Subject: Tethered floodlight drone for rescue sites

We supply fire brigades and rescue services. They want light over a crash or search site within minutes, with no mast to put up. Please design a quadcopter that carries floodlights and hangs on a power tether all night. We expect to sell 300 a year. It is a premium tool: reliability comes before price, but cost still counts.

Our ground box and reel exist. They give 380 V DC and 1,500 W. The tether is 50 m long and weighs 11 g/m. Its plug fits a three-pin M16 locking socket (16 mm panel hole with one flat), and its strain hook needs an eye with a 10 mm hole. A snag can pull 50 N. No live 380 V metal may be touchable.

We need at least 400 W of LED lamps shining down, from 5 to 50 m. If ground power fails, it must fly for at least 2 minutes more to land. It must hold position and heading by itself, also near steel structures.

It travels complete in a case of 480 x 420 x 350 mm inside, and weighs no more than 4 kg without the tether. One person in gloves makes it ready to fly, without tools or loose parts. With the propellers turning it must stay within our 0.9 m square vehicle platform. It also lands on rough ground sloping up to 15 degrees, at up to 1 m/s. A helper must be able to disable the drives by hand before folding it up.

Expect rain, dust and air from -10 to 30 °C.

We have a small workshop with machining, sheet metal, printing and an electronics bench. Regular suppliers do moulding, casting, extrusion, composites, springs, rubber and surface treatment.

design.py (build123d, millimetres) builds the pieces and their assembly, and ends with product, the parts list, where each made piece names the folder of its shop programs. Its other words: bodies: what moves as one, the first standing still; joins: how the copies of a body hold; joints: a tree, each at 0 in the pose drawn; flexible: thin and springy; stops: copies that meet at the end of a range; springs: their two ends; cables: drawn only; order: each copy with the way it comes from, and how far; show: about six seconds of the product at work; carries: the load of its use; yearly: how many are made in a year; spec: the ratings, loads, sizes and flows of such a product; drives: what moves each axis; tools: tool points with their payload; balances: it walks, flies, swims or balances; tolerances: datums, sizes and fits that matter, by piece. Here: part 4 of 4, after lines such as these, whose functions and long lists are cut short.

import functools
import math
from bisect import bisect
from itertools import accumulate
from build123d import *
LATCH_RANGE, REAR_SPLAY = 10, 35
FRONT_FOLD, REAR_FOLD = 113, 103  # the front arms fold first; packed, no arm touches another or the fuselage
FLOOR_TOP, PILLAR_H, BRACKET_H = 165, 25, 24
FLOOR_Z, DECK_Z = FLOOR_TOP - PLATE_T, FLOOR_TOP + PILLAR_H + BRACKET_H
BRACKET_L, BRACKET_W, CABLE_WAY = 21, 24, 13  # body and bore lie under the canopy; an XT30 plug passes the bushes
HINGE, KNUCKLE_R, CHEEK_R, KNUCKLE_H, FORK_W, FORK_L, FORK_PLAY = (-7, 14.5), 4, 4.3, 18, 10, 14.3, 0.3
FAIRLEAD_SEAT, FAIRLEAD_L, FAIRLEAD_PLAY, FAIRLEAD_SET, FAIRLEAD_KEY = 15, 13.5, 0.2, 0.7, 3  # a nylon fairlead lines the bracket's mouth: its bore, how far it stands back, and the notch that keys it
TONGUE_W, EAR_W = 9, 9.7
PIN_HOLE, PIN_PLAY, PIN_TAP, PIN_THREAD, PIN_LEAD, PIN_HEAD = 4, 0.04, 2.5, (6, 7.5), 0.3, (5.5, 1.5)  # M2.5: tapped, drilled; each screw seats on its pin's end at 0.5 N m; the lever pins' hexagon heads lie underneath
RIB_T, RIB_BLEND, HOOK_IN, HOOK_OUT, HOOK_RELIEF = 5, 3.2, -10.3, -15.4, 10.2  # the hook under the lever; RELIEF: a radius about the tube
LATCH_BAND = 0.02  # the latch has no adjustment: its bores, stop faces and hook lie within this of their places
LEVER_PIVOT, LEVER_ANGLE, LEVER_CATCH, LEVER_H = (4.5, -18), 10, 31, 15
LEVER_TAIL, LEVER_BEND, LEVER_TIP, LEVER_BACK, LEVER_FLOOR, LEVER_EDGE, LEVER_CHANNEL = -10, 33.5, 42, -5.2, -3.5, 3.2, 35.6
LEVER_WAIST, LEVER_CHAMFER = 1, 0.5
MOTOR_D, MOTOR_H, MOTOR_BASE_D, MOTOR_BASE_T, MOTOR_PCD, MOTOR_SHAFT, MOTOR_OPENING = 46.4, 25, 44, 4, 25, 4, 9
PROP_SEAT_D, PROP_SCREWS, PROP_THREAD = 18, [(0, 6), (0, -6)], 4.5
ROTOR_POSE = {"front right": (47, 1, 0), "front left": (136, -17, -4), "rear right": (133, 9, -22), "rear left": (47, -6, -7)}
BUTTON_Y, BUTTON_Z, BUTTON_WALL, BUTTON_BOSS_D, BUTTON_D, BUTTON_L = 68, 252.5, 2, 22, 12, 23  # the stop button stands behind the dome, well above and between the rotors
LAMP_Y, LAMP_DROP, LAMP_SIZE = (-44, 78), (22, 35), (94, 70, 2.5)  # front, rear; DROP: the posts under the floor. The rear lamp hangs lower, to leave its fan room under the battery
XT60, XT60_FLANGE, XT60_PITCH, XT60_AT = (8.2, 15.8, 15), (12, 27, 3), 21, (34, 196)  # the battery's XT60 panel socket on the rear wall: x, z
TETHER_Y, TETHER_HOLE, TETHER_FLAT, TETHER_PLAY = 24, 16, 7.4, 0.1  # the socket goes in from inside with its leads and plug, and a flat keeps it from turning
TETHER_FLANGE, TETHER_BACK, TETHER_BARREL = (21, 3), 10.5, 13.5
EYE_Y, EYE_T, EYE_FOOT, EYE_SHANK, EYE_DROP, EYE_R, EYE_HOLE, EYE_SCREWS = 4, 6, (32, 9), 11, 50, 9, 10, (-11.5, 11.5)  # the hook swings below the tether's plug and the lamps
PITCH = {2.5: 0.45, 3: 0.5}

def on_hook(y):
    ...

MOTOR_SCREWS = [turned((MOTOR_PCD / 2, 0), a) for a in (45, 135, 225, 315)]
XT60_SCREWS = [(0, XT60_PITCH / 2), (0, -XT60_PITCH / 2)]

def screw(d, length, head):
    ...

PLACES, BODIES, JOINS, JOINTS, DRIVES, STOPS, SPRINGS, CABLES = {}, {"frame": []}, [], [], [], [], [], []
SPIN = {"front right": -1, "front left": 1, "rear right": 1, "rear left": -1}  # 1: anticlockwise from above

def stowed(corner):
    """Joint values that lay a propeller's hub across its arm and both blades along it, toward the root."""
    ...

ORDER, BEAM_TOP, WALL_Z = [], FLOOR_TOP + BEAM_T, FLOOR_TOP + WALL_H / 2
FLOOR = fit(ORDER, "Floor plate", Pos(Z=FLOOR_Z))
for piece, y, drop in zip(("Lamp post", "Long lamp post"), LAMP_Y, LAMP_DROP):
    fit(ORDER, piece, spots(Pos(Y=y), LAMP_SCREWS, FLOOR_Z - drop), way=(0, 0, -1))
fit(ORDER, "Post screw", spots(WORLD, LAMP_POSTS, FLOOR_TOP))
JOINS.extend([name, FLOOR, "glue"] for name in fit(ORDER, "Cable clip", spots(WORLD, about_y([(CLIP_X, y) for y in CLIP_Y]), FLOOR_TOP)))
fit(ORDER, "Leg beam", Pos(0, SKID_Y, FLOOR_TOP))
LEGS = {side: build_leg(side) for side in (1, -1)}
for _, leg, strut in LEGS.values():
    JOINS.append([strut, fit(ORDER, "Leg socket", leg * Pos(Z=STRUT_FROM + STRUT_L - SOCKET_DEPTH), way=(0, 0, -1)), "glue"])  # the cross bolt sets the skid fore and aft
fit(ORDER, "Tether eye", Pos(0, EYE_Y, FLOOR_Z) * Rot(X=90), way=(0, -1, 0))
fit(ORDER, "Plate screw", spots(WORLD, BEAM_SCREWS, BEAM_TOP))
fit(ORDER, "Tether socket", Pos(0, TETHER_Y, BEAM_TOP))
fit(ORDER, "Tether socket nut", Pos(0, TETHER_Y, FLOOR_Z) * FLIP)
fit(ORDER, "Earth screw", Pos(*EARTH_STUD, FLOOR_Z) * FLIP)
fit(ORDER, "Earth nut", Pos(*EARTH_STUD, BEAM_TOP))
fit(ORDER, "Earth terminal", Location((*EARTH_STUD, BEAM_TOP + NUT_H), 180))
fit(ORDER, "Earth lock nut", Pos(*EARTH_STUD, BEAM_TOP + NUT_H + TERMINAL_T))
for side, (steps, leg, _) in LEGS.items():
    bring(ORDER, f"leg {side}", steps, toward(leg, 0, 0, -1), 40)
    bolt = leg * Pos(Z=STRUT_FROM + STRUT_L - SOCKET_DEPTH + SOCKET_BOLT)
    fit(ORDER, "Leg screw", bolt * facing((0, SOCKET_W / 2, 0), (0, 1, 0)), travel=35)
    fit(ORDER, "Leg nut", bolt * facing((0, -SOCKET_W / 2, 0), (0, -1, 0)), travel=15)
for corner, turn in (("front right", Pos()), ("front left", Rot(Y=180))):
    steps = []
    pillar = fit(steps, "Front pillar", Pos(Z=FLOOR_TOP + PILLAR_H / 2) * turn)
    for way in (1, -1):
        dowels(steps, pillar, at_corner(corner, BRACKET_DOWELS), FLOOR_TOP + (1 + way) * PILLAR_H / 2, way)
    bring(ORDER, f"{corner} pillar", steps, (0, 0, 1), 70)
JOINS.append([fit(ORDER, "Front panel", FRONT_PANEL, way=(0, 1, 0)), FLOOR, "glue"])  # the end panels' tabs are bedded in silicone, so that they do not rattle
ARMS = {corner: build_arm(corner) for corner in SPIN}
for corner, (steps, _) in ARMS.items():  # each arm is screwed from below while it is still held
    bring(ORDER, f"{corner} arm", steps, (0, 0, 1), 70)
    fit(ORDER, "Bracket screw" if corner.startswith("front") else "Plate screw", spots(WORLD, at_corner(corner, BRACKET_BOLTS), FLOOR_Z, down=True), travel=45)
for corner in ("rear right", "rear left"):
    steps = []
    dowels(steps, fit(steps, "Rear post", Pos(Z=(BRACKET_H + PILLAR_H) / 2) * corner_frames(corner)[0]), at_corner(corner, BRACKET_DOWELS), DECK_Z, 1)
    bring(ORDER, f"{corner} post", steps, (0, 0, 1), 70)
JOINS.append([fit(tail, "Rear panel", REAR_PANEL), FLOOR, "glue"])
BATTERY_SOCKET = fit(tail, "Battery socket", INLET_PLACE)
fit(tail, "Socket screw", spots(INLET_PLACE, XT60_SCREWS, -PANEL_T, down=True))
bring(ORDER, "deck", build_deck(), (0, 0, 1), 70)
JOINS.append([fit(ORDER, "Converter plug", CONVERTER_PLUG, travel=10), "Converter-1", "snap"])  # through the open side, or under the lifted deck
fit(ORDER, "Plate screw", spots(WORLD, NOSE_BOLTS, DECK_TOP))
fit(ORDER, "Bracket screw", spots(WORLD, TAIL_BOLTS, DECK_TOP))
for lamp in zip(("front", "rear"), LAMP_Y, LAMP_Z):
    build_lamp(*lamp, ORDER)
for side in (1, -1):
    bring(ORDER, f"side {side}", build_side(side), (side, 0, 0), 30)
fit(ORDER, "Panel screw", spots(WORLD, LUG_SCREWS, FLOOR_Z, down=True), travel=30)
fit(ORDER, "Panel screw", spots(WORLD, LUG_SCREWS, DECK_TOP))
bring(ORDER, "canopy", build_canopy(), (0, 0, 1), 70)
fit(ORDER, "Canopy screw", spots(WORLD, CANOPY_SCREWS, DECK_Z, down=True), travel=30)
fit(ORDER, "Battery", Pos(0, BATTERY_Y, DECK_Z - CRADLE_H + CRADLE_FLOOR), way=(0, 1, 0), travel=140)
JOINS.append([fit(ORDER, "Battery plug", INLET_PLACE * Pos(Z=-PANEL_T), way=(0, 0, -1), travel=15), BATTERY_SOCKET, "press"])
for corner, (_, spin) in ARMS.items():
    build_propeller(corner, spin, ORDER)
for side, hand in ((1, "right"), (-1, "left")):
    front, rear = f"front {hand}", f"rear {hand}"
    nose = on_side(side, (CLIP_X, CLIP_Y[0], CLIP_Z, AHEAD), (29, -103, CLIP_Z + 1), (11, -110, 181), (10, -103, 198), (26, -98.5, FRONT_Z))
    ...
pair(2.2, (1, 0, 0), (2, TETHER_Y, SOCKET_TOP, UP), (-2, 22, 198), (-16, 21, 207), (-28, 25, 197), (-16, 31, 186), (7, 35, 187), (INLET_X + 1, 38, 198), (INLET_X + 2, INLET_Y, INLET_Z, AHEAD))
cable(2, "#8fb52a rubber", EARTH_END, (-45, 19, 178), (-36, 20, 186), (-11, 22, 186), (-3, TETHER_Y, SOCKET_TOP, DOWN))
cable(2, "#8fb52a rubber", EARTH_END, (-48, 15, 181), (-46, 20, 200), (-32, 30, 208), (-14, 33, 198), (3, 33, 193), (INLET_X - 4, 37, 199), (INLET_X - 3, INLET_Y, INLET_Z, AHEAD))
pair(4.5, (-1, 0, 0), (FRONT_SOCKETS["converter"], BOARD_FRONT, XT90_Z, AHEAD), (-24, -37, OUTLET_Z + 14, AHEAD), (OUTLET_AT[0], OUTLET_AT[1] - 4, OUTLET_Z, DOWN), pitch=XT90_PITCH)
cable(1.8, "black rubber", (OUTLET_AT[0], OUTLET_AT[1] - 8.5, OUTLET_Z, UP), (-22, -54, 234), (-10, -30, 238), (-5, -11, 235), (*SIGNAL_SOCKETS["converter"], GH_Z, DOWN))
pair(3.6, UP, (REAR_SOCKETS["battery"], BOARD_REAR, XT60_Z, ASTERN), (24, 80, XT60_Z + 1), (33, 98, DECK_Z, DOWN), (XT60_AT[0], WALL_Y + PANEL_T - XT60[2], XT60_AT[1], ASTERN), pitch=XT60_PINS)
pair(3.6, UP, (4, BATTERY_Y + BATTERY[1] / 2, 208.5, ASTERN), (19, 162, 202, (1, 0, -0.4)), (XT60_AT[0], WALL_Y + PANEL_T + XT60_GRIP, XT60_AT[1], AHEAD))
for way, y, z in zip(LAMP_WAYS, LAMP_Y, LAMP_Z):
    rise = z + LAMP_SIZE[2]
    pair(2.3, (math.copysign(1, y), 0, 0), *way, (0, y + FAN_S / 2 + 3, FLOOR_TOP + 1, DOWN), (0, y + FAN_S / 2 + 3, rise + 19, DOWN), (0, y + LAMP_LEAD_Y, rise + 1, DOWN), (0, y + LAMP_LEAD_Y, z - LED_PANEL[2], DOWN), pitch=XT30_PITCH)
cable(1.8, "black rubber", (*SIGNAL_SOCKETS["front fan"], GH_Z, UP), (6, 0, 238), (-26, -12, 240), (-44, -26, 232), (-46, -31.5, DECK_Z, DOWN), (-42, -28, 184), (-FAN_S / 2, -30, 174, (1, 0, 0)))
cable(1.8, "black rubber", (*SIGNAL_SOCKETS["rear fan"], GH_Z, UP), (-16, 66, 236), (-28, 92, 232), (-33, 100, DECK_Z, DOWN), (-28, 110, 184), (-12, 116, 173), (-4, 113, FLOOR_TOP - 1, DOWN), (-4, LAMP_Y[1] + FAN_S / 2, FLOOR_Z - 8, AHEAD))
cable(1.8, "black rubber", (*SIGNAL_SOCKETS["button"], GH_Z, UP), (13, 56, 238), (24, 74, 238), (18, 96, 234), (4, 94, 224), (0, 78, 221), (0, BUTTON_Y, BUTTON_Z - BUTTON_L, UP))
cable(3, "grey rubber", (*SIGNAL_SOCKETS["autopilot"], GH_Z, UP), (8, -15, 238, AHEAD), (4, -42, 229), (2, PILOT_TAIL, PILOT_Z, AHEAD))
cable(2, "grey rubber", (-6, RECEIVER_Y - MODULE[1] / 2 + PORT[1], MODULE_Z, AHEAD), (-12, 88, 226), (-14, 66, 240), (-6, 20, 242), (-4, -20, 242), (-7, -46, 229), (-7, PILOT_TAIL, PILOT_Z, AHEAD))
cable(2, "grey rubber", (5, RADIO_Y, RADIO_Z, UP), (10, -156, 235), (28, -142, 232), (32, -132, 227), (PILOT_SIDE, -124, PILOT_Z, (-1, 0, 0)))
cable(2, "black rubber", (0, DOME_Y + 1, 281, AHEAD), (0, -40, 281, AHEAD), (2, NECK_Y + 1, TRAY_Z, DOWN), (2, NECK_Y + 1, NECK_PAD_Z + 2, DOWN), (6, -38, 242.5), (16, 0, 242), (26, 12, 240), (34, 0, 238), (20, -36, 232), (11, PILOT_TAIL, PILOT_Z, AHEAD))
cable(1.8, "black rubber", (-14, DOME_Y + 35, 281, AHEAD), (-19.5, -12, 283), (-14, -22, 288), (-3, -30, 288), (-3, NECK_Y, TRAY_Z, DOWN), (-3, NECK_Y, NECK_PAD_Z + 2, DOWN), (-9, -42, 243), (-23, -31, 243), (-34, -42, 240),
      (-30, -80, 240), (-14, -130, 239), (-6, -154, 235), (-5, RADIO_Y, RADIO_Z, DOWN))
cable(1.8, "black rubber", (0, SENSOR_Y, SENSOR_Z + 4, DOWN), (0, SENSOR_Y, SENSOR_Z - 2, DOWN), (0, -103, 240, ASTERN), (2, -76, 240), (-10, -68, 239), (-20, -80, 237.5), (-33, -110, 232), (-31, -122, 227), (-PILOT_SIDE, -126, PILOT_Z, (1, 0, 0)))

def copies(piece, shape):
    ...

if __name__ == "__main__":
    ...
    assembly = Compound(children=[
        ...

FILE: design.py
        *copies("Leg screw", screw(3, 25, "socket")),  # Leg screw
        *copies("Fan screw", screw(3, 22, "button")),  # Fan screw
        *copies("LED screw", screw(3, 10, "button")),  # LED screw
        *copies("Lamp screw", screw(3, 16, "button")),  # Lamp screw
        *copies("Post screw", screw(3, 6, "button")),  # Post screw
        *copies("Cradle screw", screw(3, 6, "button")),  # Cradle screw
        *copies("Socket screw", screw(2.5, 5, "button")),  # Socket screw
        *copies("Motor screw", screw(3, 6, "button")),  # Motor screw
        *copies("Sleeve screw", screw(3, 25, "button")),  # Sleeve screw
        *copies("Converter screw", screw(3, 22, "button")),  # Converter screw
        *copies("Board screw", screw(3, 6, "button")),  # Board screw
        *copies("Canopy screw", screw(3, 6, "button")),  # Canopy screw
        *copies("Dome screw", screw(3, 35, "button")),  # Dome screw
        *copies("Hub screw", screw(3, 10, "socket")),  # Hub screw
        *copies("Blade screw", screw(3, 18, "socket")),  # Blade screw
        *copies("Pin screw", screw(PIN_TAP, 5, "flanged")),  # Pin screw
        *copies("Front clamp screw", screw(2.5, 12, "button")),  # Front clamp screw
        *copies("Rear clamp screw", screw(2.5, 8, "button")),  # Rear clamp screw
        *copies("Lid screw", screw(2.5, 6, "low")),  # Lid screw
        *copies("Pod screw", screw(2.5, 6, "button")),  # Pod screw
        *copies("Tee screw", screw(2.5, 8, "button")),  # Tee screw
        *copies("Sensor screw", screw(2.2, 6.5, "button")),  # Sensor screw
    ])

ALLOY, RED, BLACK, PALE, SILVER, CARBON = "aluminium 6061-T6", "#8e1c2c anodised", "black anodised", "#a9aca6 paint", "#b4c4cc paint", "#1e2022 plastic"
MOTOR, FAN = "open-bell brushless motor 4010, 420 KV, 24 V 300 W, with propeller seat", "high-speed brushless fan motor with impeller and frame 60 x 60 x 15, 24 V 4.8 W, 8000 rpm, 55 m3/h, IP68"
SOCKET, BUTTON = "locking panel socket M16, rear mount, 3 pins, 500 V 10 A, IP67, back potted on its leads", "sealed latching push button M12, 2 A, with green ring lamp 24 V"


def made(folder, material, finish):
    return {"folder": folder, "material": material, "finish": finish}


def unit(name, material, finish, grams, threads=None):
    return {"bought": name, "material": material, "finish": finish, "grams": grams, **({"threads": threads} if threads else {})}


def tap(d, start, end, pitch=None, male=False):
    return {"male": male, "d": d, "pitch": pitch or PITCH[d], "from": list(start), "to": list(end)}


def everywhere(part, value):
    return {f"{corner} {part}": value for corner in SPIN}


def both(end, angle):
    return {f"{end} {side} fold": angle for side in ("right", "left")}


def close_fit(at, size="H7"):
    return {"at": list(at), "size": size, "position": 2 * LATCH_BAND}


STOP_FACE = {"at": [0, -(BRACKET_W + FAIRLEAD_SEAT) / 4, 0], "place": LATCH_BAND}
BRACKET_BORES, LEVER_BORES = [[*HINGE, (FORK_W + KNUCKLE_H) / 4], [*LEVER_PIVOT, 0]], [[u, 0, (FORK_W + LEVER_H) / 4] for u in (0, LEVER_CATCH)]
SLEEVE_TOLERANCES = {"general": "ISO 2768-mK", "datums": [[HINGE[0] + KNUCKLE_R, HINGE[1], TONGUE_W / 2], [*HINGE, 0], STOP_FACE["at"]],
                     "features": [STOP_FACE, close_fit((*HINGE, 0)), close_fit((*on_hook((HOOK_IN + HOOK_OUT) / 2), 0), [-LATCH_BAND, LATCH_BAND])]}
STOWED = {joint: value for corner in SPIN for joint, value in stowed(corner).items()}
FLUNG_OUT = {f"{corner} blade {k}": -ROTOR_POSE[corner][k] * SPIN[corner] for corner in SPIN for k in (1, 2)}
product = {
    "name": "Quadcopter lighting drone",
    "yearly": 300,
    "pieces": {
        "Floor plate": made("floor_plate", ALLOY, BLACK),
        "Deck plate": made("deck_plate", ALLOY, BLACK),
        "Leg beam": made("leg_beam", "aluminium 5052-H32", "aluminium"),
        "Front pillar": made("front_pillar", ALLOY, RED),
        "Rear post": made("rear_post", ALLOY, "#b9bdbd anodised"),
        "Front panel": made("front_panel", "aluminium 5052-H32", PALE),
        "Rear panel": made("rear_panel", "aluminium 5052-H32", PALE),
        "Side panel": made("side_panel", "aluminium 5052-H32", PALE),
        "Fold bracket": made("fold_bracket", ALLOY, RED),
        "Fairlead": made("fairlead", "PA12", "black plastic"),
        "Root sleeve": made("root_sleeve", ALLOY, RED),
        "Rear root sleeve": made("rear_root_sleeve", ALLOY, RED),
        "Latch lever": made("latch_lever", ALLOY, RED),
        "Hinge pin": made("hinge_pin", "stainless steel 303", "stainless steel"),
        "Lever pin": made("lever_pin", "stainless steel 303", "stainless steel"),
        "Latch spring": made("latch_spring", "stainless steel 304", "stainless steel"),
        "Front housing": made("front_housing", ALLOY, RED),
        "Housing lid": made("housing_lid", "aluminium 5052-H32", RED),
        "Front clamp": made("front_clamp", ALLOY, RED),
        "Rear housing": made("rear_housing", ALLOY, RED),
        "Rear clamp": made("rear_clamp", ALLOY, RED),
        "Pod ring": made("pod_ring", "PA12", "#e4e2dc plastic"),
        "Pod cap": made("pod_cap", "ABS", "#7d8180 plastic"),
        "Red hub": made("hub", ALLOY, RED),
        "Black hub": made("hub", ALLOY, BLACK),
        "Red hub cap": made("hub_cap", ALLOY, RED),
        "Black hub cap": made("hub_cap", ALLOY, BLACK),
        "Blade CCW": made("blade_ccw", "PA6-GF30", "#222326 plastic"),
        "Blade CW": made("blade_cw", "PA6-GF30", "#222326 plastic"),
        "Canopy": made("canopy", "ASA", "#c4251c paint"),
        "Neck": made("neck", "PA12", SILVER),
        "Neck gasket": made("neck_gasket", "foam", "black rubber"),
        "Dome bowl": made("dome_bowl", "ASA", SILVER),
        "Dome": made("dome", "ASA", SILVER),
        "Dome tray": made("dome_tray", "phenolic laminate", "#1b1b1c plastic"),
        "Sensor case": made("sensor_case", "PA12", "black plastic"),
        "Sensor window": made("sensor_window", "acrylic", "#151515 plastic"),
        "Leg socket": made("leg_socket", ALLOY, BLACK),
        "Tee": made("tee", ALLOY, "#b5502e anodised"),
        "End cap": made("end_cap", "rubber EPDM", "black rubber"),
        "Lamp sink": made("lamp_sink", "aluminium 6063-T6", BLACK),
        "Converter sink": made("converter_sink", "aluminium 6063-T6", BLACK),
        "Lamp bezel": made("lamp_bezel", ALLOY, BLACK),
        "Glass gasket": made("glass_gasket", "silicone", "black rubber"),
        "Lamp gasket": made("lamp_gasket", "silicone", "black rubber"),
        "Tether eye": made("tether_eye", ALLOY, BLACK),
        "Battery cradle": made("battery_cradle", "PA12", "black plastic"),
        "Power board": made("power_board", "FR4", "green plastic"),
        "Front arm tube": unit("carbon fibre tube 18 x 16, 3K twill", "carbon fibre", CARBON, 14),
        "Rear arm tube": unit("carbon fibre tube 18 x 16, 3K twill, short", "carbon fibre", CARBON, 10.4),
        "Strut": unit("carbon fibre tube 16 x 14", "carbon fibre", CARBON, 11.8),
        "Skid": unit("carbon fibre tube 10 x 8", "carbon fibre", CARBON, 13.4),
        "Foam sleeve": unit("ribbed foam skid sleeve 20 x 10", "foam", "#1d1d1f rubber", 3),
        "Motor base": unit(MOTOR, "aluminium 7075", BLACK, 13, [tap(3, (x, y, 0), (x, y, MOTOR_BASE_T)) for x, y in MOTOR_SCREWS]),
        "Motor bearing": unit(MOTOR, "bearing steel", "steel", 1),
        "Motor windings": unit(MOTOR, "copper on silicon steel", "copper", 52),
        "Motor bell": unit(MOTOR, "aluminium and steel", BLACK, 51, [tap(3, (x, y, MOTOR_H), (x, y, MOTOR_H - PROP_THREAD)) for x, y in PROP_SCREWS]),
        "Speed controller": unit("potted waterproof brushless speed controller 6S 24 V 35 A, freewheeling (no active or regenerative braking), opto-isolated input and telemetry", "FR4", "#203048 plastic", 7),
        "Satellite antenna": unit("helical GNSS antenna 28 x 30, 3.3 V", "PC", "black plastic", 16),
        "Pod pad": unit("self-adhesive foam pad 24 x 3", "foam", "grey rubber", 0.2),
        "Compass": unit("compass module 5 V, CAN", "ABS", "black plastic", 10),
        "Link antenna": unit("2.4 GHz link antenna, 50 ohm", "ABS", "white plastic", 6),
        "Range sensor": unit("time-of-flight range sensor 5 V", "FR4", "black plastic", 1),

        "Converter": unit("airborne tether DC-DC converter, potted IP67, 380 V to 25.2 V, 1500 W, 96% efficient, with inlet socket, fuse, surge and inrush filter, OR-ing output and power-good contact", "aluminium", "#2a2a2a plastic", 260),
        "Converter plug": unit("sealed latching cable plug, 3 pins, keyed and touch-proof, 600 V 10 A, IP67", "PA6 V0", "#d9691c plastic", 3),
        "Canopy seal": unit("self-adhesive closed-cell EPDM foam strip 4 x 3, soft, butt-joined", "foam", "black rubber", 1.5),
        "Battery": unit("lithium polymer flight pack 6S 22.2 V 1300 mAh, 75C (97 A), with balance plug", "lithium polymer", "#2d4f9e plastic", 205),
        "Battery strap": {**unit("hook-and-loop strap 16 x 350", "fabric", "black fabric", 4), "flexible": True},
        "Battery socket": unit("XT60 panel socket, 60 A", "PA6", "#e0b818 plastic", 6, [tap(2.5, (x, y, 0), (x, y, XT60_FLANGE[2])) for x, y in XT60_SCREWS]),
        "Battery plug": unit("XT60 cable plug, 60 A", "PA6", "#e0b818 plastic", 4),
        "Damping pad": unit("self-adhesive damping foam 3 mm", "foam", "grey rubber", 2),
        "Autopilot": unit("autopilot 5 V 2.5 W with triple IMU and barometer", "ABS", "#d9691c plastic", 50),
        "Radio": unit("control and telemetry radio 5 V 1.5 W", "aluminium", "aluminium", 20),
        "Satellite receiver": unit("dual-antenna RTK receiver 5 V 1 W", "aluminium", BLACK, 22),
        "LED panel": unit("LED floodlight panel 24 V 225 W, 50% efficient, aluminium core, with current regulators and thermal cut-back", "aluminium", "#f4eec8 plastic", 20),
        "Lamp glass": unit("toughened glass 73 x 63 x 1.5", "glass", "clear", 17),
        "Fan frame": unit(FAN, "pbt, glass-filled", "black plastic", 20),
        "Fan rotor": unit(FAN, "pbt, glass-filled", "dark grey plastic", 15),
        "Fan guard": unit("finger guard for a 60 fan", "aluminium", "aluminium", 3),
        "Vent filter": unit("open-cell filter foam 3 mm, 30 ppi, self-adhesive rim", "foam", "#303234 rubber", 0.4),
        "Tether socket": unit(SOCKET, "aluminium", "chrome", 12, [tap(TETHER_HOLE, (0, 0, 0), (0, 0, -TETHER_BARREL), 1, True)]),
        "Tether socket nut": unit(SOCKET, "brass", "chrome", 3, [tap(TETHER_HOLE, (0, 0, 0), (0, 0, 3), 1)]),
        "Push button": unit(BUTTON, "stainless steel", "stainless steel", 7, [tap(BUTTON_D, (0, 0, 0), (0, 0, -15), 0.75, True)]),
        "Push button nut": unit(BUTTON, "brass", "chrome", 1, [tap(BUTTON_D, (0, 0, 0), (0, 0, 2), 0.75)]),
        "Cable bush": unit("flanged nylon cable bushing 12 x 13, 5.5 long", "PA6", "black plastic", 0.2),
        "Housing bush": unit("flanged nylon cable bushing 12 x 13, 6 long", "PA6", "black plastic", 0.2),
        "Bracket bush": unit("flanged nylon cable bushing 12 x 13, 7.5 long", "PA6", "black plastic", 0.25),
        "Deck bush": unit("flanged nylon cable bushing 21 x 22", "PA6", "black plastic", 0.3),
        "Front deck bush": unit("flanged nylon cable bushing 15 x 16", "PA6", "black plastic", 0.2),
        "Cable clip": unit("self-adhesive nylon cable eye 10, split", "PA6", "black plastic", 0.3),
        "Screw liner": unit("nylon screw insulator for M3, outside 4", "PA6", "white plastic", 0.1),
        "Hinge bush": unit("flanged plain bush 4 x 5.5 x 4, flange 8, dry running", "PA6-GF30", "dark grey plastic", 0.1),
        "Disc spring": unit("disc spring DIN 2093 A, 8 x 4.2 x 0.4, 0.6 high when free, 210 N", "stainless spring steel 301", "stainless steel", 0.11),
        "Thrust washer": unit("bronze thrust washer 4 x 8 x 0.3, greased", "phosphor bronze", "bronze", 0.1),
        "Blade bush": unit("stainless spacer sleeve for M3, outside 5, 6 long", "stainless steel 303", "stainless steel", 0.6),
        "Lamp post": unit("aluminium hexagon standoff M3 x 22, tapped through", "aluminium", BLACK, 1.2, [tap(3, (0, 0, 0), (0, 0, LAMP_DROP[0]))]),
        "Long lamp post": unit("aluminium hexagon standoff M3 x 35, tapped through", "aluminium", BLACK, 1.9, [tap(3, (0, 0, 0), (0, 0, LAMP_DROP[1]))]),
        "Dowel": {"bought": "ISO2338 2x6"},
        "Earth terminal": unit("insulated earth lug for an M3 stud, 1.5 mm2", "copper, tinned", "tin", 0.5),
        "Clinch nut": {"bought": "CLINCH M3"},
        "Earth nut": {"bought": "ISO4032 M3"},
        "Earth lock nut": {"bought": "ISO10511 M3"},
        "Earth screw": {"bought": "ISO7380 M3x12"},
        "Panel screw": {"bought": "ISO7380 M3x6"},
        "Standoff": {"bought": "STANDOFF M3x8"},
        "Insert": {"bought": "INSERT M3x4"},
        "Friction washer": unit("nylon washer 5.3 x 10 x 0.5", "PA6", "white plastic", 0.03),
        "Wave washer": unit("light wave spring 5.3 x 10, strip 0.12, 1.1 high when free, 25 N at 0.5", "stainless spring steel 301", "stainless steel", 0.06),
        "Blade nut": {"bought": "ISO10511 M3"},
        "Leg nut": {"bought": "ISO10511 M3"},
        "Sleeve nut": {"bought": "ISO10511 M3", "finish": "blackened steel"},
        "Bracket screw": {"bought": "ISO7380 M3x35"},
        "Plate screw": {"bought": "ISO7380 M3x8"},
        "Leg screw": {"bought": "ISO4762 M3x25", "finish": "blackened steel"},
        "Fan screw": {"bought": "ISO7380 M3x22"},
        "LED screw": {"bought": "ISO7380 M3x10"},
        "Lamp screw": {"bought": "ISO7380 M3x16", "finish": "blackened steel"},
        "Post screw": {"bought": "ISO7380 M3x6"},
        "Cradle screw": {"bought": "ISO7380 M3x6"},
        "Socket screw": {"bought": "ISO7380 M2.5x5"},
        "Motor screw": {"bought": "ISO7380 M3x6"},
        "Sleeve screw": {"bought": "ISO7380 M3x25", "finish": "blackened steel"},
        "Converter screw": {"bought": "ISO7380 M3x22"},
        "Board screw": {"bought": "ISO7380 M3x6"},
        "Canopy screw": {"bought": "ISO7380 M3x6"},
        "Dome screw": {"bought": "ISO7380 M3x35"},
        "Hub screw": {"bought": "ISO4762 M3x10", "finish": "blackened steel"},
        "Blade screw": {"bought": "ISO4762 M3x18", "finish": "blackened steel"},
        "Pin screw": unit("flanged button head socket screw M2.5 x 5, A2-70", "stainless steel 304", "stainless steel", 0.35, [tap(PIN_TAP, (0, 0, 0), (0, 0, -5), male=True)]),
        "Front clamp screw": {"bought": "ISO7380 M2.5x12"},
        "Rear clamp screw": {"bought": "ISO7380 M2.5x8", "finish": "blackened steel"},
        "Lid screw": unit("ultra-low-head socket screw M2.5 x 6", "steel", "blackened steel", 0.3, [tap(2.5, (0, 0, 0), (0, 0, -6), male=True)]),
        "Pod screw": {"bought": "ISO7380 M2.5x6"},
        "Tee screw": {"bought": "ISO7380 M2.5x8", "finish": "blackened steel"},
        "Sensor screw": {"bought": "TAPPING 2.2x6.5"},
    },
    "bodies": BODIES,
    "joins": JOINS,
    "joints": JOINTS,
    "stops": STOPS,
    "springs": SPRINGS,
    "drives": DRIVES,
    "tools": [{"on": "Tether eye-1", "at": [0, EYE_Y, FLOOR_Z - EYE_DROP], "payload_kg": 0.55}],  # 50 m of tether at 11 g/m
    "balances": True,  # it flies
    "cables": CABLES,
    "order": ORDER,
    "show": [
        {"move": {**STOWED, **everywhere("latch", LATCH_RANGE)}, "seconds": 0.6},
        {"move": both("front", FRONT_FOLD), "seconds": 0.7},
        {"move": both("rear", REAR_FOLD), "seconds": 0.7},
        {"move": both("rear", 0), "seconds": 0.6},
        {"move": both("front", 0), "seconds": 0.6},
        {"move": {**FLUNG_OUT, **everywhere("rotor", 0), **everywhere("latch", 0)}, "seconds": 0.6},
        {"light": True, "seconds": 0.3},
        {"move": {**everywhere("rotor", 2160), "front fan": 2880, "rear fan": 2880}, "seconds": 2.5, "steady": True},
    ],
    "tolerances": {
        "Fold bracket": {"general": "ISO 2768-mK", "datums": [[-BRACKET_L / 2, 0, BRACKET_H / 2], *BRACKET_BORES], "features": [STOP_FACE, *map(close_fit, BRACKET_BORES)]},
        "Root sleeve": SLEEVE_TOLERANCES,
        "Rear root sleeve": SLEEVE_TOLERANCES,
        "Latch lever": {"general": "ISO 2768-mK", "datums": [[LEVER_CATCH / 2, (LEVER_BACK + LEVER_WAIST) / 2, LEVER_H / 2], *LEVER_BORES], "features": [*map(close_fit, LEVER_BORES)]},
    },
    "carries": [{"on": ["Tether eye-1"], "newtons": 50}],  # a snagged tether against full thrust
    "spec": {
        "grams": 2950,
        "volts": 380, "watts": 1500,  # DC, on the tether; everything behind the converter runs on 25.2 V
        "loads": [{"on": f"Motor base-{k + 1}", "newtons": 25, "way": [0, 0, 1]} for k in range(4)],  # full thrust
    },
}
